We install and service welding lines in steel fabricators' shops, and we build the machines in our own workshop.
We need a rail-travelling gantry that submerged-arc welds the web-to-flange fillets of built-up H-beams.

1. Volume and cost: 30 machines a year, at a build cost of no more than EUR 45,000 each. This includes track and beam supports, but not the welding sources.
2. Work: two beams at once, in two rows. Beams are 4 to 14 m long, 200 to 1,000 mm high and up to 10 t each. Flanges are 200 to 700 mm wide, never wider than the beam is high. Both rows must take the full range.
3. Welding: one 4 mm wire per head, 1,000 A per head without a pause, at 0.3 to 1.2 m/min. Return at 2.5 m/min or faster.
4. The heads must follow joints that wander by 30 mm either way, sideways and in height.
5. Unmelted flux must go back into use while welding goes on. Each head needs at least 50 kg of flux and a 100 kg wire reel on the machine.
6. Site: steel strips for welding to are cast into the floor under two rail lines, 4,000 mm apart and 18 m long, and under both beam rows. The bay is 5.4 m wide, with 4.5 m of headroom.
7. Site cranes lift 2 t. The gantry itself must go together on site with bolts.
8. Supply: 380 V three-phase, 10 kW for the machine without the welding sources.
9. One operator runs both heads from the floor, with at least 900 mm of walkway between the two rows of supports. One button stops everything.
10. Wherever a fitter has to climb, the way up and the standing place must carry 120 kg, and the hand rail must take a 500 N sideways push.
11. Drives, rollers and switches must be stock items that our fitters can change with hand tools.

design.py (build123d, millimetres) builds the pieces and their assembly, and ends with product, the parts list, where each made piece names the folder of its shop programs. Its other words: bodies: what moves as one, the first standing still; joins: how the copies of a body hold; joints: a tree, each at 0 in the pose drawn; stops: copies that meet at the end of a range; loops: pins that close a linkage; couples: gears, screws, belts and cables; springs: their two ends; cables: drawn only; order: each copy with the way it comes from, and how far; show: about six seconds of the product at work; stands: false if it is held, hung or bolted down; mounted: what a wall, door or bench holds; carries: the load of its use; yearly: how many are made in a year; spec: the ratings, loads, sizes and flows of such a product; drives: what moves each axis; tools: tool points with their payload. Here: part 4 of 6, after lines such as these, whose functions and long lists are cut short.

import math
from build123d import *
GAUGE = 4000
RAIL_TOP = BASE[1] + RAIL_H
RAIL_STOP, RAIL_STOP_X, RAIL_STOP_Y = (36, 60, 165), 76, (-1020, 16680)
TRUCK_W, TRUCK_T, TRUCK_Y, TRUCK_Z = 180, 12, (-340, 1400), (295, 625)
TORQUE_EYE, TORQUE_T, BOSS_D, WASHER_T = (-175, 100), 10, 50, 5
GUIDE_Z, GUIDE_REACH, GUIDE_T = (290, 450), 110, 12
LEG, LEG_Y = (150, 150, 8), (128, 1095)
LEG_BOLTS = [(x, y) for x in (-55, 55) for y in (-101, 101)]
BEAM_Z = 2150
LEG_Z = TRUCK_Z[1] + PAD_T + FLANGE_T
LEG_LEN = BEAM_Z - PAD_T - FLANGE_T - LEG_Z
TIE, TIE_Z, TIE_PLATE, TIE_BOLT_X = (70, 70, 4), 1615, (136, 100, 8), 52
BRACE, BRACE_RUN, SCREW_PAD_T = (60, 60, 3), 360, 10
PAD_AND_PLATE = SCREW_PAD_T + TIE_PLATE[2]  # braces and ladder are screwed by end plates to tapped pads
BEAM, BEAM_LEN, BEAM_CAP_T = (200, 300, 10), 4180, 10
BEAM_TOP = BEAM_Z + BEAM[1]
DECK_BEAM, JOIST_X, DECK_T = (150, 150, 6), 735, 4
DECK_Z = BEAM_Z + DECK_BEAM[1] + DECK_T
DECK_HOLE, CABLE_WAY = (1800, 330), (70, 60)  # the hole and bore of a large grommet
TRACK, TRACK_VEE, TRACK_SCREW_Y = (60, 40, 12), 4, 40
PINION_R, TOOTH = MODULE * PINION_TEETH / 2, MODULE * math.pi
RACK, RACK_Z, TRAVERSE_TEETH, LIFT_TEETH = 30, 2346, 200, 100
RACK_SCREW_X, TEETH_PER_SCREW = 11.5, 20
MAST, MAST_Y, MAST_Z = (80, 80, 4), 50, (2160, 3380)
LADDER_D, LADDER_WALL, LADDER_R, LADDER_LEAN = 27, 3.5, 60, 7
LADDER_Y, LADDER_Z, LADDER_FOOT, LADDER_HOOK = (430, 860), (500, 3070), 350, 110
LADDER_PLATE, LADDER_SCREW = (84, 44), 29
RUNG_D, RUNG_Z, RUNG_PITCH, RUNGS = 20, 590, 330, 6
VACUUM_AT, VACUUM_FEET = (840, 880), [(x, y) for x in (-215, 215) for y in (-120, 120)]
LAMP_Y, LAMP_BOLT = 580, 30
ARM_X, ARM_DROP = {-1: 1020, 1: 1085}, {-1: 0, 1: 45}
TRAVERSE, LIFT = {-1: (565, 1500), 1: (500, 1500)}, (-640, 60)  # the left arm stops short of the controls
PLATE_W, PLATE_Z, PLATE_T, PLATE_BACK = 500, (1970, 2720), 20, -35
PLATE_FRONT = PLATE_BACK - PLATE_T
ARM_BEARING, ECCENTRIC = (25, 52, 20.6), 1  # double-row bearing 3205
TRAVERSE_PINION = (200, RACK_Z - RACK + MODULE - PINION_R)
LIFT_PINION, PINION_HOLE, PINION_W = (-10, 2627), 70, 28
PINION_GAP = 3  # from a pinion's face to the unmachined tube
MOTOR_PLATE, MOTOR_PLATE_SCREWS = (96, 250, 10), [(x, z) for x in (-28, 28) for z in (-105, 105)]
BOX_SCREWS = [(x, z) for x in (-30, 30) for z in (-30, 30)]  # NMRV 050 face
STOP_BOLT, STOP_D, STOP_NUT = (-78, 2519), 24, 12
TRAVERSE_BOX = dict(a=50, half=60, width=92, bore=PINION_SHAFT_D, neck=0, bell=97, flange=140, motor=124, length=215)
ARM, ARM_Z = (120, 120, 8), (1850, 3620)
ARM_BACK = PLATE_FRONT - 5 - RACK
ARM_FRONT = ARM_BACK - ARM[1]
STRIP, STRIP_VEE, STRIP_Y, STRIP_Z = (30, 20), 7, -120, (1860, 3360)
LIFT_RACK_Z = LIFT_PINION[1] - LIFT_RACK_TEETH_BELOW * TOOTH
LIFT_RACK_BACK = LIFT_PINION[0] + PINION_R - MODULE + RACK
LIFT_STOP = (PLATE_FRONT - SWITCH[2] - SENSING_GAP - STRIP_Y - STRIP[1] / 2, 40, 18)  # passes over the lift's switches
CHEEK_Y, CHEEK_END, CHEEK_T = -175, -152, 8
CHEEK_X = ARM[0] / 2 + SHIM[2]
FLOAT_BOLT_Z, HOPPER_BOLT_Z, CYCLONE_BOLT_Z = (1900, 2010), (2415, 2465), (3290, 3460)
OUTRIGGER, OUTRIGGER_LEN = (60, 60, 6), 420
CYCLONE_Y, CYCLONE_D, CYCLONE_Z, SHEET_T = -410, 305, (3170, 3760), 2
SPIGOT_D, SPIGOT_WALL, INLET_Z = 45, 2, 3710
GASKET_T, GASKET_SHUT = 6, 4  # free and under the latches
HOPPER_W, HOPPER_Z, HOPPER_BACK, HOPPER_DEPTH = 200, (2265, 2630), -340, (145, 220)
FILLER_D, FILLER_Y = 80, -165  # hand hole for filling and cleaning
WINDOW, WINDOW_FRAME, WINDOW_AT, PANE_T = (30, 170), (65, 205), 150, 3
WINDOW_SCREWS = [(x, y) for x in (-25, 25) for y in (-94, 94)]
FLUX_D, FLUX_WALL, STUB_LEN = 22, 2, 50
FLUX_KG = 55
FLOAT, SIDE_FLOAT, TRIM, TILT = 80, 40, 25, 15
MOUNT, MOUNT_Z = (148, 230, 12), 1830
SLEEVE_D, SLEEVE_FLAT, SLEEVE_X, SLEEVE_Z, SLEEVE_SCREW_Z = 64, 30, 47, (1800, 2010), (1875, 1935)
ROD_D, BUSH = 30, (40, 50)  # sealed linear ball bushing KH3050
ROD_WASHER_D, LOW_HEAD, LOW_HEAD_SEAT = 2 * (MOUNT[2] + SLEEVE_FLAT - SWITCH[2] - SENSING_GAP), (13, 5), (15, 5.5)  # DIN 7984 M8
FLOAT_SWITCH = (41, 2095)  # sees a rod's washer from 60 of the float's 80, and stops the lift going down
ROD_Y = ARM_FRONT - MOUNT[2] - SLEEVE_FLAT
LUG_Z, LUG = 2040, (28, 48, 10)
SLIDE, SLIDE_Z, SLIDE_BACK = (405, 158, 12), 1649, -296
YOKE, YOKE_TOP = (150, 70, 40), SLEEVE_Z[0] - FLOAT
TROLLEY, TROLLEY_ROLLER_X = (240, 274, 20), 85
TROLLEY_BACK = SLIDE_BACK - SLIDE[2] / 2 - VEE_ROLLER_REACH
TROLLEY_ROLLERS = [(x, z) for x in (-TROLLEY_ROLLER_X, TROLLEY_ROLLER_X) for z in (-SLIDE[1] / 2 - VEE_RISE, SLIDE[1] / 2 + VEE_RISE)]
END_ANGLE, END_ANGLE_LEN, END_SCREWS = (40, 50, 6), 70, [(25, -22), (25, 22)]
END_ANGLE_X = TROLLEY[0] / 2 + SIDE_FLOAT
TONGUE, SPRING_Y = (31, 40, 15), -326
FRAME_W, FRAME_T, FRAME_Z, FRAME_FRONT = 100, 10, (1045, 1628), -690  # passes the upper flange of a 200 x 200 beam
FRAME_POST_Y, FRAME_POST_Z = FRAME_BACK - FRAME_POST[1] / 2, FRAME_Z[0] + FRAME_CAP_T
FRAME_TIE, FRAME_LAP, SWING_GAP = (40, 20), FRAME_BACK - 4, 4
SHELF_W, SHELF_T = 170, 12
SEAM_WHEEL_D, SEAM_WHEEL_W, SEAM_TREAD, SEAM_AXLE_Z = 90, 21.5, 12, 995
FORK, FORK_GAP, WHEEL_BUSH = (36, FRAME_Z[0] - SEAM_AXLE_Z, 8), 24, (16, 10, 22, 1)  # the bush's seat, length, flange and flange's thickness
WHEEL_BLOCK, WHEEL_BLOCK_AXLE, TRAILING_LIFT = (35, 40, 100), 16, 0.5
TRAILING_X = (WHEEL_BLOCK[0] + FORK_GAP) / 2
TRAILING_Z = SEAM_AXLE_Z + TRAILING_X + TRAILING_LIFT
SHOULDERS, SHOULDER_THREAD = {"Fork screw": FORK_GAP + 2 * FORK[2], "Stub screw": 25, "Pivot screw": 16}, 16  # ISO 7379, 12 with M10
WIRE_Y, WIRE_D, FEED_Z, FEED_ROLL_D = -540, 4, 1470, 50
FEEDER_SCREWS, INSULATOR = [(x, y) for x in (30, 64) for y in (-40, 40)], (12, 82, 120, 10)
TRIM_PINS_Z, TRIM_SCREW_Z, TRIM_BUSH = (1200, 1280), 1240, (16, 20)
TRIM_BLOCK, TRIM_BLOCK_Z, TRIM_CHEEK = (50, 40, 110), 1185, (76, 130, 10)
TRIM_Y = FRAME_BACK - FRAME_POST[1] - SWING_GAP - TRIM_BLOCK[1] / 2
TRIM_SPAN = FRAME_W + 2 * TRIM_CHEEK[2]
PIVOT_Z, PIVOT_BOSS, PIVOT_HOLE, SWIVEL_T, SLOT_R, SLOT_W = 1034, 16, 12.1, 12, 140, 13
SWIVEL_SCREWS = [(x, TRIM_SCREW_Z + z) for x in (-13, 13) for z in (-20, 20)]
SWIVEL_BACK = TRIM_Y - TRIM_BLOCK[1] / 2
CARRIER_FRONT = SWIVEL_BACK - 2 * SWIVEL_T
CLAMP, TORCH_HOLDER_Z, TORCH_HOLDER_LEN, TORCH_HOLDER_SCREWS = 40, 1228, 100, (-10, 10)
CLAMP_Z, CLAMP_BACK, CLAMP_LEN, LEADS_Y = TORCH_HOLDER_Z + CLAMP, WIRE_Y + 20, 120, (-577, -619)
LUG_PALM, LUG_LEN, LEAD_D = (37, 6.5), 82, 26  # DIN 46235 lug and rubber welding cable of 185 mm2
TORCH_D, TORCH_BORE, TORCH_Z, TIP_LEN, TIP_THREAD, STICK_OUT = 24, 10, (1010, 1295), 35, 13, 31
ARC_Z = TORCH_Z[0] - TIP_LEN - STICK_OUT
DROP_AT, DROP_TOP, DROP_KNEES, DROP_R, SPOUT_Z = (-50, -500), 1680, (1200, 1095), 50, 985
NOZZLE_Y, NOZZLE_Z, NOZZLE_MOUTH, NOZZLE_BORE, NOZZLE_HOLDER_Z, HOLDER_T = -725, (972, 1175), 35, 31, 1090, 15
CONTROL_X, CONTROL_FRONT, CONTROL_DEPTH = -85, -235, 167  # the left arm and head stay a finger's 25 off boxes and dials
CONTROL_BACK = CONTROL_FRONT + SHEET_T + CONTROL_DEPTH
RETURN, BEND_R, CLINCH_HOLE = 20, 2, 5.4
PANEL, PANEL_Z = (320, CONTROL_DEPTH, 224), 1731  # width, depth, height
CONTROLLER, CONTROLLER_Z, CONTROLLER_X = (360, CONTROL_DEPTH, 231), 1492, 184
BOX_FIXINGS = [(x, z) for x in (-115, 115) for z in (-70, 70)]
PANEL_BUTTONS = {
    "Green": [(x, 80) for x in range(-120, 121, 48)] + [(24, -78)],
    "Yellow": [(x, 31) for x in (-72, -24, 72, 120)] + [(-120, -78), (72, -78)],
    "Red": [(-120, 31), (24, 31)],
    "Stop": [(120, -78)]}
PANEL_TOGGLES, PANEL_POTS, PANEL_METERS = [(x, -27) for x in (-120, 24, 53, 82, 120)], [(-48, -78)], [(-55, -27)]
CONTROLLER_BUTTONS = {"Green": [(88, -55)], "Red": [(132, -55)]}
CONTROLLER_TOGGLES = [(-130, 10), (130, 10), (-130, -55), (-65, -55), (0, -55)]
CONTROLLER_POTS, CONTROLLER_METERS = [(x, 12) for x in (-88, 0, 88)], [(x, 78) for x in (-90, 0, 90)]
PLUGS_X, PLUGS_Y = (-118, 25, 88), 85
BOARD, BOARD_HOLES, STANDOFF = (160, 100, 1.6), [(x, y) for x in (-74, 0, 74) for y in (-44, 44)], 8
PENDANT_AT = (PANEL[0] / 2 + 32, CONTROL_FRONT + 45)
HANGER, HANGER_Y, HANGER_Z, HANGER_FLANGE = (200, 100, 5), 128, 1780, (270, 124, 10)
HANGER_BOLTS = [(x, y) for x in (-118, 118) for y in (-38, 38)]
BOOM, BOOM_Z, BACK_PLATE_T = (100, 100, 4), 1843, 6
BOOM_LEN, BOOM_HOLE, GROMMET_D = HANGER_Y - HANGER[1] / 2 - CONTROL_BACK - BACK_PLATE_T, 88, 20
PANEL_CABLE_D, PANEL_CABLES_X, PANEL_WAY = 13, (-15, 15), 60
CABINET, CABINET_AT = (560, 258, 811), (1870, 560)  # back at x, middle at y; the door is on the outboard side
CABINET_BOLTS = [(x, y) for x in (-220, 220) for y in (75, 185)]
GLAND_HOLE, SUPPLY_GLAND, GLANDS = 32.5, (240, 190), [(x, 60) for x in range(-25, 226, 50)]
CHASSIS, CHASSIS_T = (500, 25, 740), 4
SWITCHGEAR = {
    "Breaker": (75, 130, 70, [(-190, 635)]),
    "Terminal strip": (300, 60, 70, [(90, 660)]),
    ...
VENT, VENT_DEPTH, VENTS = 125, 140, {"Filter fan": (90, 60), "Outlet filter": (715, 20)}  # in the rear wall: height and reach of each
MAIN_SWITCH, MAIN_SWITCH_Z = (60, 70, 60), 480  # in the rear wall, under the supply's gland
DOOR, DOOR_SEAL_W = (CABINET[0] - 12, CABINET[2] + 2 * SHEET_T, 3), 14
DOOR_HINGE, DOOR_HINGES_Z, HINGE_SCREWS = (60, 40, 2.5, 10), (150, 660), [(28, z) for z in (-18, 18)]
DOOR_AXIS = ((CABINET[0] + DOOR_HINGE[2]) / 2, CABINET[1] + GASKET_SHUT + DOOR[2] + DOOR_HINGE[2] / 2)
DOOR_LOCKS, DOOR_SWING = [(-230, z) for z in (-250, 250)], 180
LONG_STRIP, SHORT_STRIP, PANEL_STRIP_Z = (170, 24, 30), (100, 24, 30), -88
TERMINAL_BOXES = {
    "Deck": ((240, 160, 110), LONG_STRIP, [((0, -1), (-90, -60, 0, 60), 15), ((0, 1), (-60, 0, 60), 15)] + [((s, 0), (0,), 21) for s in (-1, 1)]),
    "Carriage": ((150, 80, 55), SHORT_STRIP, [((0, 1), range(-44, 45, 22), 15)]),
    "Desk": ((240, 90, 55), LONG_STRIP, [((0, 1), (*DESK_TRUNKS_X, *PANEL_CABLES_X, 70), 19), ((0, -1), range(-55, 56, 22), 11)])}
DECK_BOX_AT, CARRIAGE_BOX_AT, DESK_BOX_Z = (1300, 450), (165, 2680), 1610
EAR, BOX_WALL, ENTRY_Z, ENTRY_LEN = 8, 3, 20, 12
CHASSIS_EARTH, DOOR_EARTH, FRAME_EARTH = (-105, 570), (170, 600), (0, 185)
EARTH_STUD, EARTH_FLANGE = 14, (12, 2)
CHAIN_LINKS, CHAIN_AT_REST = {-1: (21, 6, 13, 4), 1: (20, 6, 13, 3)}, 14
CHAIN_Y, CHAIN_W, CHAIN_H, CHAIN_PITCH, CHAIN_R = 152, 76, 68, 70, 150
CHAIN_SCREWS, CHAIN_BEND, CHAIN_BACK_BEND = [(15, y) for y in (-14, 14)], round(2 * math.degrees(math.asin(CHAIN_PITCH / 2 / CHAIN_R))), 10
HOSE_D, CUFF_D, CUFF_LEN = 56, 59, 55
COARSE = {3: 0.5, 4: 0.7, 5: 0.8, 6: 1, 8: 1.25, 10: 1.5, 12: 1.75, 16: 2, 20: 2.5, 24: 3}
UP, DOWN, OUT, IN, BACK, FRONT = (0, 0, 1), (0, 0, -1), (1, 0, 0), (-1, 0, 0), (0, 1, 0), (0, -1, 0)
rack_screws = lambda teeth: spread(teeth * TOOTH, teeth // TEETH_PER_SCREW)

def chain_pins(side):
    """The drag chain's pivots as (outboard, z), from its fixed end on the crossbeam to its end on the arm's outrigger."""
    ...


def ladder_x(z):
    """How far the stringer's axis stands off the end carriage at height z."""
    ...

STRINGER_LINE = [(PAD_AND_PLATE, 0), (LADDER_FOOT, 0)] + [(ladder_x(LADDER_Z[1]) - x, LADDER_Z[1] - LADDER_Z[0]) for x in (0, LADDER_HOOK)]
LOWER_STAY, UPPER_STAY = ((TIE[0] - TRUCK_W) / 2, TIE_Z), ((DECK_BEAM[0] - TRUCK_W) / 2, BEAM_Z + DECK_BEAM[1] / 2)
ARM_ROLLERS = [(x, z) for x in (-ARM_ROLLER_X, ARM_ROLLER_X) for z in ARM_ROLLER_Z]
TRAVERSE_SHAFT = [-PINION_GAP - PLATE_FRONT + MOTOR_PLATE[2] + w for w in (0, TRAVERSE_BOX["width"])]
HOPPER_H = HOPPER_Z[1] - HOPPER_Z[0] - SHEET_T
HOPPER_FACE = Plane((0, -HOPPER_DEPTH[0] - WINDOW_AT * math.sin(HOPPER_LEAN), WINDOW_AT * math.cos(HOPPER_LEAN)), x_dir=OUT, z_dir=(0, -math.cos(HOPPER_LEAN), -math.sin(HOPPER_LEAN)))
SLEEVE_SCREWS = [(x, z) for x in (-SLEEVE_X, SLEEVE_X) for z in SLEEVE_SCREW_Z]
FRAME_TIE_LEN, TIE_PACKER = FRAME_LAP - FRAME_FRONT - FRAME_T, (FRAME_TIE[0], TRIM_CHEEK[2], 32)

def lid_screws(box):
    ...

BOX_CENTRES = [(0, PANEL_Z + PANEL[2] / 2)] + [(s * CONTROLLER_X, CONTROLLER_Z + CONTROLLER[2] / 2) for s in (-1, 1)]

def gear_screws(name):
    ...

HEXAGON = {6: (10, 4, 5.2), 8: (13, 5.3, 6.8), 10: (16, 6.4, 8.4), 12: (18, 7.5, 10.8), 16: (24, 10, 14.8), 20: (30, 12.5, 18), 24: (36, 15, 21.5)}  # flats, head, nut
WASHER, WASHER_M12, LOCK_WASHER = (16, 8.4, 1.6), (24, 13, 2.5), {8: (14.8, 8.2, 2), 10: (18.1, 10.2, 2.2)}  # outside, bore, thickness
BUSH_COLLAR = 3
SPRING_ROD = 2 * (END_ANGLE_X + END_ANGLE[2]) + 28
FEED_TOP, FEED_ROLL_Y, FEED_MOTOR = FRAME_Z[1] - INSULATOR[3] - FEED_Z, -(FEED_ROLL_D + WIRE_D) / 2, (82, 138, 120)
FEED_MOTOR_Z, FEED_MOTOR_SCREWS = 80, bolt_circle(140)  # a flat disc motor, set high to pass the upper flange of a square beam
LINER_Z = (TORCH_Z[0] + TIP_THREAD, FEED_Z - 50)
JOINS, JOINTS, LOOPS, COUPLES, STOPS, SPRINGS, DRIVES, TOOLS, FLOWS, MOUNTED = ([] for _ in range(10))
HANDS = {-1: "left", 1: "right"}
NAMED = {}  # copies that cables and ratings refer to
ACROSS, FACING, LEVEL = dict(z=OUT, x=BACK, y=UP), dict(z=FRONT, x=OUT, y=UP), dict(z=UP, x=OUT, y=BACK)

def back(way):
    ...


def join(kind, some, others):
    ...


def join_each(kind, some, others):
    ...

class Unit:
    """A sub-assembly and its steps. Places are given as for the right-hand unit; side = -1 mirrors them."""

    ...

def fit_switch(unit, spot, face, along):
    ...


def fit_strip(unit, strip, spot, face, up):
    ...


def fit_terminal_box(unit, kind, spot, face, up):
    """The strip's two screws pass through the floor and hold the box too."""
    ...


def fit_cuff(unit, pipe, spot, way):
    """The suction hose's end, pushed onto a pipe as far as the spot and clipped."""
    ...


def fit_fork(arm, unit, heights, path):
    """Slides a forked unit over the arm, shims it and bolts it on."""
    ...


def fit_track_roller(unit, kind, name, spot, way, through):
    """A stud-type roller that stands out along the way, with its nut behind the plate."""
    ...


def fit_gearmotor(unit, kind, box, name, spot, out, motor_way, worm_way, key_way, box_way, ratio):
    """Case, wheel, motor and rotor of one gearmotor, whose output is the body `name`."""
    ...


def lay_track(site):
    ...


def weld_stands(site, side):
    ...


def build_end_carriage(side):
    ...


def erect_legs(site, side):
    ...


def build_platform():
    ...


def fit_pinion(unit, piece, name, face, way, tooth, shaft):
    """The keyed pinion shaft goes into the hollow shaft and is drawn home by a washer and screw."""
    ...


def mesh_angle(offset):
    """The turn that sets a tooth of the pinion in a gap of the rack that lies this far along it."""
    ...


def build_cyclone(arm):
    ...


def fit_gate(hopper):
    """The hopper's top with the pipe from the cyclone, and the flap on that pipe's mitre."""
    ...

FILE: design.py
def build_hopper(arm):
    hopper = arm.part("hopper", origin=(0, HOPPER_BACK, HOPPER_Z[0]))
    wrap = hopper.put("Hopper wrap", [(0, 0, 0)], y=BACK)
    out, at_screws = HOPPER_FACE.z_dir, lambda height: [HOPPER_FACE.from_local_coords((x, y, height)) for x, y in WINDOW_SCREWS]
    join("press", wrap, hopper.screws("Clinch nut", at_screws(-SHEET_T), -out, 20))
    rear = hopper.put("Hopper back", [(0, 0, (HOPPER_H + SHEET_T) / 2)], BACK, z=FRONT, y=UP)
    sides = [hopper.put("Hopper side", [(way[0] * (HOPPER_W / 2 - SHEET_T), 0, 0)], way, z=way, x=BACK, y=UP, t=SHEET_T)[0] for way in (IN, OUT)]
    top = fit_gate(hopper)
    straps = [hopper.put("Hopper strap", [(way[0] * CHEEK_X, -HOPPER_BACK, -HOPPER_Z[0])], BACK, z=way, x=BACK, y=UP, t=CHEEK_T)[0] for way in (IN, OUT)]
    join("weld", wrap + top + rear, sides)
    join("weld", rear, straps)
    mouth = Vector(0, CYCLONE_Y - HOPPER_BACK, -STUB_LEN)
    stub = hopper.put("Hopper stub", [mouth], DOWN)
    join("weld", wrap, rear + stub)
    cuff = hopper.put("Small hose cuff", [mouth], DOWN, 40)
    join("press", cuff, stub)
    join("clamp", cuff, hopper.put("Small hose clip", [mouth + Vector(0, 0, 6)], DOWN, 40, x=OUT))
    hopper.put("Window pane", [HOPPER_FACE.origin], out, 30, z=out, x=OUT)
    hopper.put("Window frame", [HOPPER_FACE.origin + out * PANE_T], out, 30, z=out, x=OUT)
    hopper.screws("Pan screw M4x10", at_screws(PANE_T + SHEET_T), out, 30)
    join("snap", top, hopper.put("Filler plug", [(0, FILLER_Y, HOPPER_H + SHEET_T)], z=DOWN))
    return hopper


def fit_seam_wheel(head, which, spot):
    name = f"{HANDS[head.side]} {which} seam wheel"
    wheel = head.part(which + " wheel", name, spot)
    disc = wheel.put("Seam wheel", [(0, 0, 0)], z=OUT)
    for way in (IN, OUT):
        join("press", disc, wheel.screws("Wheel bush", [Vector(way) * SEAM_WHEEL_W / 2], way, 30))
    head.take(wheel, DOWN, 100)
    head.joint(name, "hinge", head.body, spot, OUT)


def fit_wire_unit(unit):
    """Feeder, liner and torch sit on one carrier, so that the wire runs straight at any trim and tilt."""
    wire, feed = Vector(0, WIRE_Y, FEED_Z), HANDS[unit.side] + " wire feed"
    unit.put("Feeder insulator", [(0, WIRE_Y, FRAME_Z[1] - INSULATOR[3])], OUT, 150, x=OUT)
    roll, motor = wire + Vector(0, unit.side * FEED_ROLL_Y, 0), wire + Vector(FEED_MOTOR[0], 0, FEED_MOTOR_Z)
    feeder = unit.step([unit.place("Feeder body", wire, x=OUT), unit.place("Feeder motor", motor, z=OUT), unit.place("Feed roll", roll, z=OUT, body=feed)], OUT, 150)
    unit.screws("Cap screw M6x16", [motor + Vector(6, y, z) for y, z in FEED_MOTOR_SCREWS], OUT, 120)
    spots = [Vector(x, WIRE_Y + y, FRAME_Z[1] + SHELF_T) for x, y in FEEDER_SCREWS]
    for piece, height in (("Insulating bush", 0), ("Washer M8", BUSH_COLLAR), ("Cap screw M8x40", BUSH_COLLAR + WASHER[2])):
        unit.screws(piece, [p + Vector(0, 0, height) for p in spots], UP)
    unit.joint(feed, "hinge", unit.body, roll, OUT)
    DRIVES.append({"joint": feed, "by": [feeder[0], feeder[2]], "rated": 30, "peak": 55, "speed": 190, "brake": False})

    unit.put("Torch clamp", [(0, CLAMP_BACK, CLAMP_Z)], FRONT, z=FRONT, x=IN)
    torch = unit.put("Torch tube", [(0, WIRE_Y, TORCH_Z[0])], DOWN, 330)
    unit.screws("Cap screw M8x25", [(0, WIRE_Y - TORCH_D / 2 - 25, TORCH_HOLDER_Z)], FRONT, 40)
    unit.screws("Bolt M8x16", [(TORCH_D / 2 + 16, WIRE_Y, CLAMP_Z)], OUT, 40)
    join("press", torch, unit.screws("Torch sleeve", [(0, WIRE_Y, TORCH_HOLDER_Z - CLAMP / 2)], DOWN, 220))
    unit.put("Wire liner", [(0, WIRE_Y, LINER_Z[0])], DOWN, 430)
    tip = unit.put("Contact tip", [(0, WIRE_Y, TORCH_Z[0])], DOWN, 40)
    unit.put("Cable lug", [(-CLAMP / 2, y, CLAMP_Z) for y in LEADS_Y], IN, 80, z=IN, x=UP)
    unit.screws("Bolt M12x30", [(-CLAMP / 2 - LUG_PALM[1], y, CLAMP_Z) for y in LEADS_Y], IN, 50)
    TOOLS.append({"on": tip[0], "at": unit.at((0, WIRE_Y, ARC_Z)), "payload_kg": 0})


def fit_trim_slide(head, cheeks):
    trim, tilt, knob = (HANDS[head.side] + name for name in (" torch trim", " torch tilt", " trim knob"))
    slide, half = head.part("trim slide", trim), TRIM_SPAN / 2
    slider = slide.put("Trim block", [(0, TRIM_Y, TRIM_BLOCK_Z)])
    for way in (IN, OUT):
        join("press", slider, slide.put("Trim bush", [(way[0] * TRIM_BLOCK[0] / 2, TRIM_Y, z) for z in TRIM_PINS_Z], way, 30, z=back(way)))
    plate = slide.put("Swivel plate", [(0, SWIVEL_BACK, PIVOT_Z)], FRONT, z=FRONT, y=UP)
    slide.screws("Flat screw M8x50", [(x, TRIM_Y + TRIM_BLOCK[1] / 2, z) for x, z in SWIVEL_SCREWS], BACK)
    cradle = slide.part("carrier", tilt)
    carrier = cradle.put("Carrier", [(0, CARRIER_FRONT + SWIVEL_T, PIVOT_Z)], z=FRONT, y=UP)
    shelf = cradle.put("Head shelf", [(0, 0, FRAME_Z[1])], t=SHELF_T, **LEVEL)
    drop = cradle.put("Drop tube", [(*DROP_AT, DROP_TOP)], DOWN, 80, x=DOWN, y=OUT, z=FRONT)
    join("weld", shelf, carrier + drop)
    cradle.put("Torch holder", [(0, CARRIER_FRONT, TORCH_HOLDER_Z)], FRONT, z=FRONT, y=UP)
    cradle.screws("Flat screw M8x30", [(0, CARRIER_FRONT + SWIVEL_T, TORCH_HOLDER_Z + z) for z in TORCH_HOLDER_SCREWS], BACK)
    slide.take(cradle, FRONT)
    slide.screws("Pivot screw", [(0, SWIVEL_BACK - SWIVEL_T + SHOULDERS["Pivot screw"], PIVOT_Z)], BACK, body=tilt)
    slide.screws("Washer M12", [(0, CARRIER_FRONT, PIVOT_Z + SLOT_R)], FRONT)
    bolt = slide.screws("Bolt M12x30", [(0, CARRIER_FRONT - WASHER_M12[2], PIVOT_Z + SLOT_R)], FRONT)
    fit_wire_unit(slide.view(slide.origin, slide.side, body=tilt))
    join("crimp", drop, slide.put("Flux valve", [(*DROP_AT, DROP_TOP)], travel=40, x=IN, body=tilt))
    head.take(slide, UP, 700)
    join("press", cheeks, head.put("Trim pin", [(-half, TRIM_Y, z) for z in TRIM_PINS_Z], IN, 140, z=OUT))
    screw = head.screws("Trim knob", [(-half, TRIM_Y, TRIM_SCREW_Z)], IN, 160, body=knob)
    head.screws("Lock nut M12", [(half + 0.1, TRIM_Y, TRIM_SCREW_Z)], OUT, 40, body=knob)
    turns = 360 * TRIM / COARSE[12]
    head.joint(knob, "hinge", head.body, (0, TRIM_Y, TRIM_SCREW_Z), OUT, range=[-turns, turns])
    head.joint(trim, "slide", head.body, (0, TRIM_Y, TRIM_SCREW_Z), OUT, range=[-TRIM, TRIM])
    head.joint(tilt, "hinge", trim, (0, CARRIER_FRONT + SWIVEL_T, PIVOT_Z), BACK, range=[-TILT, TILT], holds_by=plate + carrier)
    COUPLES.append({"follows": trim, "drive": knob, "ratio": -COARSE[12] / 360, "between": slider + screw})
    STOPS.extend({"joint": trim, "at": at, "between": slider + [cheek]} for at, cheek in zip((-TRIM, TRIM), cheeks))
    STOPS.extend({"joint": tilt, "at": at, "between": carrier + bolt} for at in (-TILT, TILT))


def build_head(arm):
    hand = HANDS[arm.side]
    head, inner = arm.part("head", hand + " side float"), FRAME_FRONT + FRAME_T
    NAMED["trolley", arm.side] = trolley = head.put("Trolley plate", [(0, TROLLEY_BACK, SLIDE_Z)], z=FRONT, y=UP)
    tongue = head.put("Spring tongue", [(-TONGUE[2] / 2, TROLLEY_BACK, SLIDE_Z)], BACK, t=TONGUE[2], **ACROSS)
    post = head.put("Frame post", [(0, FRAME_POST_Y, FRAME_POST_Z)], FRONT)
    cheeks = head.put("Trim cheek", [(x, FRAME_LAP, 0) for x in (-TRIM_SPAN / 2, FRAME_W / 2)], FRONT, z=OUT, x=FRONT, y=UP, t=TRIM_CHEEK[2])
    cap = head.put("Frame cap", [(0, FRAME_POST_Y, FRAME_Z[0])], DOWN)
    join("weld", cap, head.put("Wheel fork", [(x, FRAME_POST_Y, SEAM_AXLE_Z) for x in (-FORK_GAP / 2 - FORK[2], FORK_GAP / 2)], DOWN, t=FORK[2], **ACROSS))
    # The tie is on the inboard side only: the work's upper flange passes on the other
    level, trailing = FRAME_Z[0] + FRAME_TIE[0] / 2, inner + WHEEL_BLOCK[1] / 2
    packer = head.put("Tie packer", [(-(FRAME_W + TIE_PACKER[1]) / 2, FRAME_LAP, level)], IN, z=FRONT, x=UP)
    tie = head.put("Frame tie", [(-(TRIM_SPAN + FRAME_TIE[1]) / 2, FRAME_LAP, level)], IN, z=FRONT, x=UP)
    front = head.put("Frame plate", [(0, inner, 0)], FRONT, t=FRAME_T, **FACING)
    join("weld", trolley, tongue + post)
    join("weld", post, cheeks + cap + packer)
    join("weld", tie, packer + front)
    join("weld", front, head.put("Wheel block", [(0, trailing, TRAILING_Z - WHEEL_BLOCK_AXLE)], DOWN)
         + head.put("Nozzle holder", [(0, NOZZLE_Y, NOZZLE_HOLDER_Z)], FRONT, t=HOLDER_T, **LEVEL))
    for k, (x, z) in enumerate(TROLLEY_ROLLERS, 1):
        fit_track_roller(head, "Vee", f"{hand} trolley roller {k}", (x, TROLLEY_BACK, SLIDE_Z + z), BACK, TROLLEY[2])

    fit_seam_wheel(head, "leading", (0, FRAME_POST_Y, SEAM_AXLE_Z))
    for piece, way in (("Fork screw", IN), ("Lock nut M10", OUT)):
        head.screws(piece, [(way[0] * SHOULDERS["Fork screw"] / 2, FRAME_POST_Y, SEAM_AXLE_Z)], way)
    for way, which in ((IN, "inner"), (OUT, "outer")):
        fit_seam_wheel(head, which + " trailing", (way[0] * TRAILING_X, trailing, TRAILING_Z))
        head.screws("Stub screw", [(way[0] * (WHEEL_BLOCK[0] / 2 + SHOULDERS["Stub screw"]), trailing, TRAILING_Z)], way)
    fit_trim_slide(head, cheeks)

    nozzle = head.put("Pickup nozzle", [(0, NOZZLE_Y, NOZZLE_Z[0])], DOWN, 230)
    fit_cuff(head, nozzle, (0, NOZZLE_Y, NOZZLE_Z[1] - CUFF_LEN), UP)
    head.screws("Bolt M8x20", [(SPIGOT_D / 2 + 20, NOZZLE_Y, NOZZLE_HOLDER_Z + HOLDER_T / 2)], OUT, 40)
    return head


def fit_floats(arm):
    hand, front = HANDS[arm.side], ARM_FRONT - MOUNT[2]
    rise, drift, face = hand + " height float", hand + " side float", SLIDE_BACK - SLIDE[2]
    slide = arm.part("float", rise)
    yoke = slide.put("Yoke", [(0, SLIDE_BACK, YOKE_TOP)], y=BACK)
    join("weld", yoke, slide.put("Slide plate", [(0, SLIDE_BACK, SLIDE_Z)], FRONT, z=FRONT, y=UP))
    slide.put("Guide rod", [(x, ROD_Y, YOKE_TOP) for x in (-SLEEVE_X, SLEEVE_X)], travel=60)
    slide.screws("Cap screw M16x60", [(x, ROD_Y, YOKE_TOP - YOKE[2]) for x in (-SLEEVE_X, SLEEVE_X)], DOWN, 80)
    sleeves = []
    for x, which in ((-SLEEVE_X, "inner"), (SLEEVE_X, "outer")):
        guide = arm.part(which + " sleeve", origin=(x, ROD_Y, 0))
        sleeves += guide.put("Guide sleeve", [(0, 0, SLEEVE_Z[0])], x=BACK)
        join("press", sleeves[-1:], guide.put("Rod bush", [(0, 0, SLEEVE_Z[0])], DOWN, 60) + guide.put("Rod bush", [(0, 0, SLEEVE_Z[1] - BUSH[1])], UP, 60))
        slide.take(guide, UP, 230)
    washers = slide.put("Rod washer", [(x, ROD_Y, SLEEVE_Z[1]) for x in (-SLEEVE_X, SLEEVE_X)])
    slide.screws("Cap screw M10x25", [(x, ROD_Y, SLEEVE_Z[1] + WASHER_T) for x in (-SLEEVE_X, SLEEVE_X)], UP)
    slide.step([slide.place("Gas spring case", (0, ROD_Y, LUG_Z), body=arm.body), slide.place("Gas spring rod", (0, ROD_Y, YOKE_TOP))], UP, 320)
    # The sleeves are screwed to their mount with the rods in them, and the float is tried on the bench
    mount = arm.part("float mount")
    plate = mount.put("Float mount", [(0, ARM_FRONT, 0)], z=FRONT, y=UP)
    cheeks = [mount.put("Float cheek", [(way[0] * CHEEK_X, 0, 0)], BACK, z=way, x=BACK, y=UP, t=CHEEK_T)[0] for way in (IN, OUT)]
    join("weld", plate, cheeks + mount.put("Spring lug", [(0, front, LUG_Z)], FRONT, y=FRONT))
    slide.take(mount, UP, 260)
    slide.screws("Low screw M8x16", [(x, ARM_FRONT - LOW_HEAD_SEAT[1], z) for x, z in SLEEVE_SCREWS], BACK, body=arm.body)
    slide.screws("Lock nut M10", [(0, ROD_Y, LUG_Z + LUG[2])], UP, 30, body=arm.body)
    slide.take(build_head(arm), OUT, 400)
    for way, at in ((IN, -SIDE_FLOAT), (OUT, SIDE_FLOAT)):
        near, far = (Vector(way[0] * x, SPRING_Y, SLIDE_Z) for x in (TONGUE[2] / 2, END_ANGLE_X))
        spring = slide.put("Centring spring", [near], way, 220, z=way)
        SPRINGS.append({"copy": spring[0], "from": [drift, slide.at(near)], "to": [rise, slide.at(far)]})
        angle = slide.put("End angle", [(far.X, face, SLIDE_Z - END_ANGLE_LEN / 2)], way, z=UP, x=way, y=FRONT, t=END_ANGLE_LEN)
        slide.screws("Cap screw M8x16", [(way[0] * (END_ANGLE_X + x), face - END_ANGLE[2], SLIDE_Z + z) for x, z in END_SCREWS], FRONT)
        STOPS.append({"joint": drift, "at": at, "between": NAMED["trolley", arm.side] + angle})
    slide.screws("Spring rod", [(SPRING_ROD / 2, SPRING_Y, SLIDE_Z)], OUT, 420)
    for way in (IN, OUT):
        slide.screws("Lock nut M10", [(way[0] * (END_ANGLE_X + END_ANGLE[2]), SPRING_Y, SLIDE_Z)], way, 60, x=UP)
    fit_switch(arm, (FLOAT_SWITCH[0], ARM_FRONT, FLOAT_SWITCH[1]), FRONT, UP)
    fit_fork(arm, slide, FLOAT_BOLT_Z, [(0, -150, 0)])
    arm.joint(rise, "slide", arm.body, (0, ROD_Y, SLEEVE_Z[0]), UP, range=[0, FLOAT], holds_by="load")
    arm.joint(drift, "slide", rise, (0, SLIDE_BACK, SLIDE_Z), OUT, range=[-SIDE_FLOAT, SIDE_FLOAT])
    STOPS.extend([{"joint": rise, "at": 0, "between": [washers[0], sleeves[0]]}, {"joint": rise, "at": FLOAT, "between": yoke + sleeves[:1]}])

def fit_arm(site, side):
    hand, drop = HANDS[side], ARM_DROP[side]
    traverse, lift = hand + " traverse", hand + " lift"
    cart, arm = site.view((ARM_X[side], 0, 0), side, hand + " cross", traverse), site.view((ARM_X[side], 0, -drop), side, hand + " arm", lift)
    per_mm = -side * math.degrees(1 / PINION_R)

    (x, z), name, drive = TRAVERSE_PINION, hand + " traverse pinion", cart.part("drive")
    a, face = mesh_angle(-ARM_X[side] - x), PLATE_FRONT - MOTOR_PLATE[2]
    tooth = (math.sin(a), 0, math.cos(a))
    motor = fit_gearmotor(drive, "Traverse", TRAVERSE_BOX, name, (x, face, z), FRONT, OUT, DOWN, tooth, FRONT, 150)[:2]
    drive.put("Motor plate", [(x, PLATE_FRONT, z)], BACK, z=FRONT, x=OUT)
    drive.screws("Flat screw M8x20", [(x + u, PLATE_FRONT, z + v) for u, v in BOX_SCREWS], BACK)
    pinion = fit_pinion(drive, "Traverse pinion", name, (x, -PINION_GAP, z), FRONT, tooth, TRAVERSE_SHAFT)
    cart.take(drive, FRONT, 150)
    for piece, y in (("Washer M8", face), ("Cap screw M8x25", face - WASHER[2])):
        cart.screws(piece, [(x + u, y, z + v) for u, v in MOTOR_PLATE_SCREWS], FRONT)
    stop = cart.part("stop")
    bolt = stop.put("Stop bolt", [(STOP_BOLT[0], PLATE_FRONT - STOP_NUT, STOP_BOLT[1])], z=FRONT, x=OUT)
    stop.put("Stop nut", [(STOP_BOLT[0], PLATE_FRONT, STOP_BOLT[1])], BACK, 200, z=FRONT, x=OUT)
    cart.take(stop, FRONT, 200)
    span = [v - ARM_X[side] for v in TRAVERSE[side]]
    cart.joint(traverse, "slide", "travel", (0, TRACK[2] / 2, BEAM_TOP), OUT, range=span)
    STOPS.extend({"joint": traverse, "at": at, "between": bolt + NAMED["block", side, way]} for at, way in zip(span, (IN, OUT)))
    COUPLES.append({"follows": name, "drive": traverse, "ratio": per_mm, "between": [pinion, NAMED["racks"][side > 0]]})
    DRIVES.append({"joint": traverse, "by": list(motor), "rated": 1800, "peak": 2700, "speed": 29, "brake": False})

    column, half, middle = arm.part("column"), ARM[0] / 2, ARM_BACK - ARM[1] / 2
    tube = column.put(hand.title() + " arm tube", [(0, middle, ARM_Z[0])], y=BACK)
    strips = [column.put("Guide strip", [(way[0] * half, STRIP_Y, STRIP_Z[0])], way, x=way)[0] for way in (IN, OUT)]
    heights = [STOP_BOLT[1] - end + s * (HEXAGON[STOP_D][0] + LIFT_STOP[1]) / 2 for end, s in zip(LIFT, (1, -1))]
    blocks = column.put("Lift stop", [(-half, STRIP_Y + (STRIP[1] + LIFT_STOP[0]) / 2, z) for z in heights], IN, z=IN, y=UP)
    outrigger = column.put("Outrigger", [(0, ARM_BACK, ARM_Z[1] - OUTRIGGER[1] / 2)], BACK, z=BACK, y=UP)
    cap = column.put("Arm cap", [(0, middle, ARM_Z[1])])
    join("weld", tube, strips + outrigger + cap)
    join("snap", cap, column.put("Large grommet", [(0, middle, ARM_Z[1] + DECK_T)], z=DOWN))
    join("weld", strips[:1], blocks)
    rack = column.put("Lift rack", [(LIFT_RACK_BACK, ARM_BACK, LIFT_RACK_Z)], BACK, z=UP, x=IN, y=BACK, t=LIFT_TEETH * TOOTH)
    column.screws("Flat screw M8x40", [(LIFT_RACK_BACK - RACK_SCREW_X, ARM_BACK + RACK, LIFT_RACK_Z + z) for z in rack_screws(LIFT_TEETH)], BACK)
    arm.take(column, FRONT, 500)
    span = [v + drop for v in LIFT]
    arm.joint(lift, "slide", traverse, (0, STRIP_Y, LIFT_PINION[1]), UP, range=span)
    STOPS.extend({"joint": lift, "at": at, "between": bolt + [stop_block]} for at, stop_block in zip(span, blocks))
    COUPLES.append({"follows": hand + " lift pinion", "drive": lift, "ratio": per_mm, "between": [NAMED["lift pinion", side]] + rack})
    DRIVES.append({"joint": lift, "by": list(NAMED["lift motor", side]), "rated": 5000, "peak": 7500, "speed": 14.7, "brake": True})

    for k, (x, z) in enumerate(ARM_ROLLERS, 1):
        name, width = f"{hand} arm roller {k}", ARM_BEARING[2]
        roller = cart.part(f"roller {k}", origin=(x, STRIP_Y, z))
        wheel = roller.put("Arm roller", [(0, 0, 0)], z=FRONT, body=name)
        rings = roller.step([roller.place("Roller bearing inner", (0, width / 2, 0), z=FRONT), roller.place("Roller bearing outer", (0, width / 2, 0), z=FRONT, body=name)], FRONT, 50)
        join("press", wheel, rings[1:])
        join("snap", wheel, roller.put("Circlip", [(0, -width / 2, 0)], FRONT, 30, z=FRONT, body=name))
        roller.put("Roller spacer", [(0, PLATE_FRONT - STRIP_Y, 0)], BACK, 40, z=FRONT)
        cart.take(roller, OUT if x > 0 else IN, 150)
        cart.put("Eccentric pin", [(x, STRIP_Y - width / 2, z)], FRONT, 140, z=BACK, x=UP)
        cart.screws("Lock nut M20", [(x, PLATE_BACK, z + ECCENTRIC)], BACK, 40)
        cart.joint(name, "hinge", traverse, (x, STRIP_Y, z), BACK)

    fit_floats(arm)
    fit_fork(arm, build_cyclone(arm), CYCLONE_BOLT_Z, [(0, -200, 0)])
    fit_fork(arm, build_hopper(arm), HOPPER_BOLT_Z, [(0, 0, -50), (0, -400, 0)])
    TOOLS.append({"on": NAMED["cone", side], "at": arm.at((0, CYCLONE_Y, CYCLONE_Z[0])), "payload_kg": FLUX_KG})


def fit_ladder_and_braces(site):
    frame = site.view((GAUGE / 2 + TRUCK_W / 2, 0, 0), -1)
    ladder = frame.part("ladder")
    stringers = ladder.put("Ladder stringer", [(0, y, LADDER_Z[0]) for y in LADDER_Y], **FACING)
    heights = [RUNG_Z + k * RUNG_PITCH for k in range(RUNGS)]
    join("weld", stringers, ladder.put("Ladder rung", [(ladder_x(z), LADDER_Y[0] + LADDER_D / 2, z) for z in heights], OUT, z=BACK))
    feet = [(0, LADDER_Z[0]), LOWER_STAY, UPPER_STAY]
    for piece, (x, z) in zip((None, "Lower stay", "Upper stay"), feet):
        ends = stringers
        if piece:
            ends = ladder.put(piece, [(x + PAD_AND_PLATE, y, z) for y in LADDER_Y], IN, z=OUT, x=UP)
            join_each("weld", stringers, ends)
        join_each("weld", ends, ladder.put("Ladder plate", [(x + SCREW_PAD_T, y, z) for y in LADDER_Y], IN, z=OUT))
    join_each("press", stringers, ladder.screws("Tube plug", [(STRINGER_LINE[-1][0], y, LADDER_Z[1]) for y in LADDER_Y], IN, 30))
    frame.take(ladder, OUT, 300)
    frame.put("Cap screw M8x16", [(x + PAD_AND_PLATE, y + s * LADDER_SCREW, z) for x, z in feet for y in LADDER_Y for s in (-1, 1)], path=[(30, 0, 0), (0, 0, -100), (500, 0, 0)], z=OUT)
    for side in HANDS:
        corner = site.view((GAUGE / 2 - LEG[0] / 2, LEG_Y[1], BEAM_Z), side, HANDS[side])
        brace, far = corner.part("knee brace"), PAD_AND_PLATE - BRACE_RUN
        ends = ((Vector(-PAD_AND_PLATE, 0, far), IN), (Vector(far, 0, -PAD_AND_PLATE), DOWN))
        strut = brace.put("Knee brace", [ends[0][0]], z=(-1, 0, 1), x=(-1, 0, -1))
        for spot, way in ends:
            join("weld", strut, brace.put("Tie plate", [spot], back(way), z=back(way), x=BACK))
        corner.take(brace, BACK, 200)
        for spot, way in ends:
            corner.screws("Cap screw M8x16", [spot + Vector(0, y, 0) for y in (-TIE_BOLT_X, TIE_BOLT_X)], way, 30)


def fit_fascia(unit, piece, box, centre, buttons, toggles, pots, meters):
    front = unit.part(f"{piece} {centre[0]}".lower(), origin=(centre[0], CONTROL_FRONT, centre[1]))
    on = lambda points, y=0: [(x, y, z) for x, z in points]
    fascia = front.put(piece, [(0, SHEET_T, 0)], **FACING)
    for colour, points in buttons.items():
        front.screws(colour + " button", on(points), FRONT)
    front.screws("Ring nut", on(sum(buttons.values(), []), SHEET_T), BACK)
    front.put("Toggle switch", on(toggles), BACK, 40, z=FRONT, x=UP)
    front.screws("Switch nut", on(toggles), FRONT, 30)
    front.put("Potentiometer", on(pots), BACK, 40, z=FRONT)
    front.screws("Dial", on(pots), FRONT, 40)
    join("snap", fascia, front.screws("Meter", on(meters), FRONT, 50, x=OUT))
    unit.take(front, FRONT)
    unit.screws("Pan screw M4x8", [(centre[0] + x, CONTROL_FRONT, centre[1] + z) for x, z in lid_screws(box)], FRONT, 30)


def weld_box(unit, pieces, box, opening, nuts, inward):
    """Wrap, floor and top of an enclosure that stands at the unit's origin."""
    wrap, across = unit.put(pieces[0], [(0, 0, 0)], y=back(opening)), Vector(UP).cross(Vector(opening))
    join("press", wrap, unit.screws("Clinch nut", nuts, inward, 20))
    join("weld", wrap, unit.put(pieces[1], [(0, 0, -SHEET_T)], DOWN, z=UP, x=across, y=opening, t=SHEET_T)
         + unit.put(pieces[2], [(0, 0, box[2])], z=UP, x=across, y=opening, t=SHEET_T))
    return wrap


def fit_controls(site):
    desk = site.view((CONTROL_X, 0, 0))
    hanger, under = desk.part("hanger"), BEAM_Z - HANGER_FLANGE[2]
    post = hanger.put("Hanger", [(0, HANGER_Y, HANGER_Z)])
    boom = hanger.put("Boom", [(0, HANGER_Y - HANGER[1] / 2, BOOM_Z)], FRONT, z=FRONT, y=UP)
    join("weld", post, boom + hanger.put("Hanger flange", [(0, HANGER_Y, under)]))
    join("weld", boom, hanger.put("Back plate", [(0, CONTROL_BACK + BACK_PLATE_T, 0)], FRONT, **FACING))
    join("snap", boom, hanger.put("Grommet", [(x, HANGER_Y - HANGER[1] / 2 - BOOM_HOLE, BOOM_Z - BOOM[1] / 2) for x in PANEL_CABLES_X], DOWN, 300))
    fit_terminal_box(hanger, "Desk", (0, CONTROL_BACK + BACK_PLATE_T, DESK_BOX_Z), BACK, UP)
    desk.take(hanger, DOWN)
    desk.screws("Bolt M10x20", [(x, HANGER_Y + y, under) for x, y in HANGER_BOLTS], DOWN, 40)
    for k, (x, z) in enumerate(BOX_CENTRES):
        size = CONTROLLER if k else PANEL
        box = desk.part(f"box {k + 1}", origin=(x, CONTROL_BACK, z - size[2] / 2))
        nuts = [(u, SHEET_T - size[1], size[2] / 2 + v) for u, v in lid_screws(size)]
        wrap = weld_box(box, ("Controller wrap", "Controller floor", "Controller top") if k else ("Panel wrap", "Panel end", "Panel end"), size, FRONT, nuts, BACK)
        if k:
            middle = size[2] / 2
            join("press", wrap, box.put("Standoff", [(u, 0, middle + v) for u, v in BOARD_HOLES], BACK, 20, z=FRONT))
            box.put("Feed board", [(0, -STANDOFF, middle)], FRONT, 200, **FACING)
            box.screws("Pan screw M3x6", [(u, -STANDOFF - BOARD[2], middle + v) for u, v in BOARD_HOLES], FRONT, 30)
            box.screws("Plug", [(u, -PLUGS_Y, -SHEET_T) for u in PLUGS_X], DOWN, 40)
            box.screws("Ring nut", [(u, -PLUGS_Y, 0) for u in PLUGS_X], UP, 30)
        desk.take(box, FRONT)
        desk.screws("Cap screw M6x10", [(x + u, CONTROL_BACK - SHEET_T, z + v) for u, v in BOX_FIXINGS], FRONT, 30)
        if k:
            fit_fascia(desk, "Controller fascia", size, (x, z), CONTROLLER_BUTTONS, CONTROLLER_TOGGLES, CONTROLLER_POTS, CONTROLLER_METERS)
        else:
            fit_strip(desk, LONG_STRIP, (x, CONTROL_BACK - SHEET_T, z + PANEL_STRIP_Z), FRONT, UP)
            fit_fascia(desk, "Panel fascia", size, (x, z), PANEL_BUTTONS, PANEL_TOGGLES, PANEL_POTS, PANEL_METERS)
    join("rests", desk.put("Pendant", [(*PENDANT_AT, CONTROLLER_Z + CONTROLLER[2] + SHEET_T)]), ["Controller top-2"])


def fit_earth_stud(unit, sheet, spot, way):
    join("weld", sheet, unit.screws("Earth stud", [spot], way, 30))
    unit.screws("Nut M6", [Vector(spot) + Vector(way) * EARTH_FLANGE[1]], way, 30)


def fit_door(frame):
    """Places in the cabinet are (depth from its back, along the rail, height)."""
    name, inside, middle = "cabinet door", CABINET[1] + GASKET_SHUT, CABINET[2] / 2
    door, locks = frame.part("door", name), ["lower door lock", "upper door lock"]
    leaf = door.put("Cabinet door", [(inside, 0, middle)], **ACROSS)
    fit_earth_stud(door, leaf, (inside, *DOOR_EARTH), IN)
    join("glue", leaf, door.put("Door gasket", [(inside - GASKET_T, 0, middle)], IN, **ACROSS))
    for lock, (u, z) in zip(locks, DOOR_LOCKS):
        spot = Vector(inside, u, middle + z)
        door.step([door.place("Lock body", spot, z=OUT), door.place("Lock cam", spot, z=OUT, x=FRONT, body=lock)], IN, 40)
        door.screws("Ring nut", [spot + Vector(DOOR[2], 0, 0)], OUT)
        door.joint(lock, "hinge", name, spot, OUT, range=[0, 90], holds_by="hand")
    frame.take(door, path=[(0, 15, 0), (100, 0, 0)])
    pins, half = [Vector(DOOR_AXIS[1], DOOR_AXIS[0], z) for z in DOOR_HINGES_Z], DOOR_HINGE[2] / 2
    for pin in pins:
        frame.step([frame.place("Door hinge pin leaf", pin, x=IN), frame.place("Door hinge leaf", pin, x=FRONT, body=name)], (1, 1, 0), 60)
    frame.screws("Pan screw M4x8", [pin + Vector(-x, half, z) for pin in pins for x, z in HINGE_SCREWS], BACK, 30)
    frame.screws("Pan screw M4x6", [pin + Vector(half, -x, z) for pin in pins for x, z in HINGE_SCREWS], OUT, 30, body=name)
    frame.joint(name, "hinge", frame.body, pins[0], UP, range=[0, DOOR_SWING], holds_by="hand", after=dict.fromkeys(locks, 90))


def fit_cabinet(site):
    frame = site.view((*CABINET_AT, TRUCK_Z[1] + SHEET_T))
    box, (w, d, h) = frame.part("cabinet"), CABINET
    low, face = (h - CHASSIS[2]) / 2, SHEET_T + CHASSIS[1]
    nuts = [(DOOR_AXIS[1] - x, w / 2 - SHEET_T, height + z) for height in DOOR_HINGES_Z for x, z in HINGE_SCREWS]
    wrap = weld_box(box, ("Cabinet wrap", "Cabinet floor", "Cabinet top"), CABINET, OUT, nuts, FRONT)
    chassis = box.put("Chassis", [(SHEET_T, 0, low)], OUT, 300, y=IN)
    join("weld", wrap, chassis)
    join_each("weld", box.put("Cabinet sill", [(d - SHEET_T, 0, z) for z in (RETURN / 2, h - RETURN / 2)], OUT, **ACROSS), ["Cabinet floor-1", "Cabinet top-1"])
    fit_earth_stud(box, chassis, (face, CHASSIS_EARTH[0], low + CHASSIS_EARTH[1]), OUT)
    box.screws("Gland", [(v, u, h + SHEET_T) for u, v in (SUPPLY_GLAND, *GLANDS)], UP, 40)
    box.screws("Gland nut", [(v, u, h) for u, v in (SUPPLY_GLAND, *GLANDS)], DOWN, 20)
    frame.take(box, IN, 400)
    frame.put("Cap screw M8x16", [(v, u, 0) for u, v in CABINET_BOLTS], path=[(0, 0, 60), (400, 0, 0)])
    for name, (*_, places) in SWITCHGEAR.items():
        frame.put(name, [(face, u, low + z) for u, z in places], OUT, 300, z=OUT, y=UP)
    frame.screws("Pan screw M4x8", [(face + 3, u, low + z) for name in SWITCHGEAR for u, z in gear_screws(name)], OUT, 300)
    frame.screws("Earth screw", [(*FRAME_EARTH[::-1], -SHEET_T)], UP, 30)
    frame.put("Main switch", [(SUPPLY_GLAND[1], w / 2, MAIN_SWITCH_Z)], path=[(0, -40, 0), (200, 0, 0)], z=BACK, y=UP)
    frame.screws("Switch handle", [(SUPPLY_GLAND[1], w / 2, MAIN_SWITCH_Z)], BACK, y=UP)
    for name, (z, _) in VENTS.items():
        join("snap", wrap, frame.screws(name, [(VENT_DEPTH, w / 2, z)], BACK, y=UP))
    fit_door(frame)


def fit_deck_gear(site, side):
    deck = site.view(side=side)
    join("snap", NAMED["deck plate", side], deck.put("Large grommet", [(*DECK_HOLE, DECK_Z)], z=DOWN))
    fit_terminal_box(deck, "Deck", (*DECK_BOX_AT, DECK_Z), UP, BACK)
    deck.put("Vacuum unit", [(*VACUUM_AT, DECK_Z)], travel=1200, y=BACK)
    for piece, z, way in (("Cap screw M8x20", DECK_Z + 6, UP), ("Lock nut M8", DECK_Z - DECK_T, DOWN)):
        deck.screws(piece, [(VACUUM_AT[0] + x, VACUUM_AT[1] + y, z) for x, y in VACUUM_FEET], way, 30)
    lamp = (JOIST_X, LAMP_Y, BEAM_Z)
    deck.step([deck.place("Lamp housing", lamp, y=BACK), deck.place("Lamp glass", lamp, y=BACK)], DOWN)
    deck.screws("Cap screw M6x10", [(JOIST_X + x, LAMP_Y, BEAM_Z - 3) for x in (-LAMP_BOLT, LAMP_BOLT)], DOWN, 30)


def chain_body(side, k):
    """The body that carries link k: the first links never leave the crossbeam, and the last is screwed to the arm."""
    last = sum(CHAIN_LINKS[side])
    return "travel" if k < CHAIN_AT_REST else HANDS[side] + (" lift" if k == last else f" chain {k}")


def fit_chain(site, side):
    chain, last = site.view(side=side), sum(CHAIN_LINKS[side])
    pins = [Vector(x, CHAIN_Y, z) for x, z in chain_pins(side)]
    ends = {0: pins[0], last: pins[-1]}
    links = [chain.place("Chain end", ends[k], body=chain_body(side, k), **FACING) if k in ends
             else chain.place("Chain inner link" if k % 2 else "Chain outer link", pins[k], z=FRONT, x=pins[k + 1] - pins[k], body=chain_body(side, k)) for k in range(last + 1)]
    chain.step(links, path=[(0, 0, 10), (0, 250, 0), (0, 0, 1500)])
    for k, pin in ends.items():
        chain.screws("Cap screw M6x10", [pin + Vector(x, y, 3 - CHAIN_H / 2) for x, y in CHAIN_SCREWS], UP, 80, body=chain_body(side, k))
    for k in range(CHAIN_AT_REST, last):
        bent = (pins[k] - pins[k - 1]).get_angle(pins[k + 1] - pins[k])
        span = [-CHAIN_BACK_BEND - round(bent), CHAIN_BEND - round(bent)]
        chain.joint(chain_body(side, k), "hinge", chain_body(side, k - 1), pins[k], (0, -side, 0), range=span, limp=True)
    LOOPS.append({"between": [chain_body(side, last - 1), chain_body(side, last)], "at": chain.at(pins[last]), "axis": list(BACK)})


SITE = Unit("site", "track")
GANTRY = SITE.view(name="gantry", body="travel")
lay_track(SITE)
for hand in HANDS:
    GANTRY.take(build_end_carriage(hand), UP, 300)
    erect_legs(GANTRY, hand)
GANTRY.take(build_platform(), UP, 400)
for hand in HANDS:
    GANTRY.view(side=hand).put("Bolt M16x30", [(GAUGE / 2 + u, y + v, LEG_Z + LEG_LEN) for y in LEG_Y for u, v in LEG_BOLTS], path=[(0, 0, -70), (400, 0, 0)], z=DOWN)
fit_ladder_and_braces(GANTRY)
fit_cabinet(GANTRY)
fit_controls(GANTRY)
for hand in HANDS:
    fit_arm(GANTRY, hand)
    fit_chain(GANTRY, hand)
    fit_deck_gear(GANTRY, hand)
for hand in HANDS:
    weld_stands(SITE, hand)

TRAVEL = [RAIL_STOP_Y[0] - TRUCK_Y[0] + GUIDE_REACH, RAIL_STOP_Y[1] - TRUCK_Y[1] - GUIDE_REACH]
GANTRY.joint("travel", "slide", "track", (0, 0, RAIL_TOP), BACK, range=TRAVEL, lifts_off=True)
STOPS.extend({"joint": "travel", "at": at, "between": NAMED["shelf", way] + NAMED["stop", way]} for at, way in zip(TRAVEL, (FRONT, BACK)))


# ---------------------------------------------------------------- Hoses and cables
CABLES = []
RUBBER, HOSE, ORANGE, PALE, WHITE, EARTH = "#1d1e20 rubber", "#2f302e rubber", "#d9602b plastic", "#c9cdc8 plastic", "#d6d6cf plastic", "#7fa62b plastic"
RIB_D, RIB_PITCH = 8, 26


def on(body, *points, unit=GANTRY):
    return [(body, Vector(unit.at(p))) for p in points]


def add_cable(d, finish, stations):
    CABLES.append({"d": d, "finish": finish, "through": [[body, [round(v, 1) for v in p], [round(v, 3) for v in way.normalized()]] for body, p, way in stations]})


def hung(points, start=None, end=None):
    """A cable that hangs in a smooth curve through its points."""
    ways = [(b - a).normalized() for (_, a), (_, b) in zip(points, points[1:])]
    ways = [Vector(start or ways[0]), *[a + b for a, b in zip(ways, ways[1:])], Vector(end or ways[-1])]
    return [(body, p, way) for (body, p), way in zip(points, ways)]


def hung_into(points, start):
    """The same, with a straight last stretch through a gland."""
    way = points[-1][1] - points[-2][1]
    return hung(points[:-1], start, way) + [(*points[-1], way)]


def laid(d, points):
    """A cable that is clipped along straight runs, with a bend of four diameters at each corner."""
    stations = [(*points[0], points[1][1] - points[0][1])]
    for (_, a), (body, b), (_, c) in zip(points, points[1:], points[2:]):
        into, out = (b - a).normalized(), (c - b).normalized()
        back_off = min(max(4 * d * math.tan(math.radians(into.get_angle(out)) / 2), d), 0.49 * (b - a).length, 0.49 * (c - b).length)
        stations += [(body, b - into * back_off, into), (body, b + out * back_off, out)]
    return stations + [(*points[-1], points[-1][1] - points[-2][1])]


def lay(d, finish, points):
    add_cable(d, finish, laid(d, points))


def entry(kind, wall, place, lead):
    """From a terminal strip straight out through a gland, and on by the lead: two (along, up) points about the box's middle."""
    (w, h, _), strip, _ = TERMINAL_BOXES[kind]
    return [(wall[0] * x + abs(wall[1]) * place, wall[1] * y + abs(wall[0]) * place) for x, y in ((strip[0] / 2, strip[1] / 2), (w / 2 + ENTRY_LEN + lead, h / 2 + ENTRY_LEN + lead))]


def ribbed_hose(points, start, end):
    line = Edge.make_spline([p for _, p in points], tangents=[Vector(start), Vector(end)], scale=False)
    body_at = lambda p: min(points, key=lambda point: (point[1] - p).length)[0]
    add_cable(HOSE_D - RIB_D / 2, HOSE, [(body_at(line @ (k / 30)), line @ (k / 30), line % (k / 30)) for k in range(31)])
    count, spiral = 3 * int(line.length / RIB_PITCH), []
    for k in range(count + 1):
        centre, along, a = line @ (k / count), line % (k / count), 2 * math.pi * k / 3
        across = along.cross(Vector(BACK)).normalized()
        out = (across * math.cos(a) + along.cross(across) * math.sin(a)) * (HOSE_D - RIB_D / 2) / 2
        spiral.append((body_at(centre), centre + out, along.cross(out) + along * RIB_PITCH / (2 * math.pi)))
    add_cable(RIB_D, HOSE, spiral)


def through_chain(side, y, inward=0):
    """Along the drag chain, y to one side of its middle and so far toward the inside of its bend."""
    pins, deck = [Vector(x, CHAIN_Y + y, z) for x, z in chain_pins(side)], GANTRY.view(side=side)
    links = [0, CHAIN_AT_REST - 1, *range(CHAIN_AT_REST + 1, len(pins) - 3, 2), len(pins) - 2]
    ways = {k: (pins[k + 1] - pins[k]).normalized() for k in links}
    return [(chain_body(side, k), Vector(deck.at(pins[k] + way * CHAIN_PITCH / 2 + way.cross(Vector(BACK)) * inward)), Vector(deck.way(way))) for k, way in ways.items()]


# Lines that the suction hoses, the wire conduits and the right head's leads hang in
SUCTION = {-1: [(405, -325, 3675), (600, -400, 3445), (720, -470, 3185), (739, -520, 2901), (655, -550, 2632), (500, -580, 2387), (288, -620, 2146), (107, -670, 1911), (25, -720, 1700), (2, -725, 1420)],
           1: [(410, -325, 3680), (603, -400, 3490), (740, -470, 3260), (801, -520, 2981), (772, -550, 2640), (658, -580, 2360), (434, -620, 2112), (205, -670, 1900), (47, -720, 1705), (2, -725, 1440)]}
CONDUIT = {-1: [(355, 400, 3115), (615, 255, 3315), (825, 110, 3500)], 1: [(280, 260, 2875), (460, 205, 2760), (675, 200, 2865), (860, 245, 3105), (970, 210, 3375)]}
# Supply and welding leads end at the mast's top, where the hall's festoon takes over
MAST_X = BEAM_LEN / 2 + BEAM_CAP_T + MAST[0] / 2
FESTOON = [(2248, 45, 3595), (2345, 35, 3470), (2342, 30, 2895), (2326, 0, 2071), (2267, -40, 1471), (2193, -80, 1045), (2063, -120, 818), (1869, -170, 710), (1680, -220, 690), (1508, -290, 799)]
UNDER_DECK = BEAM_Z - 30
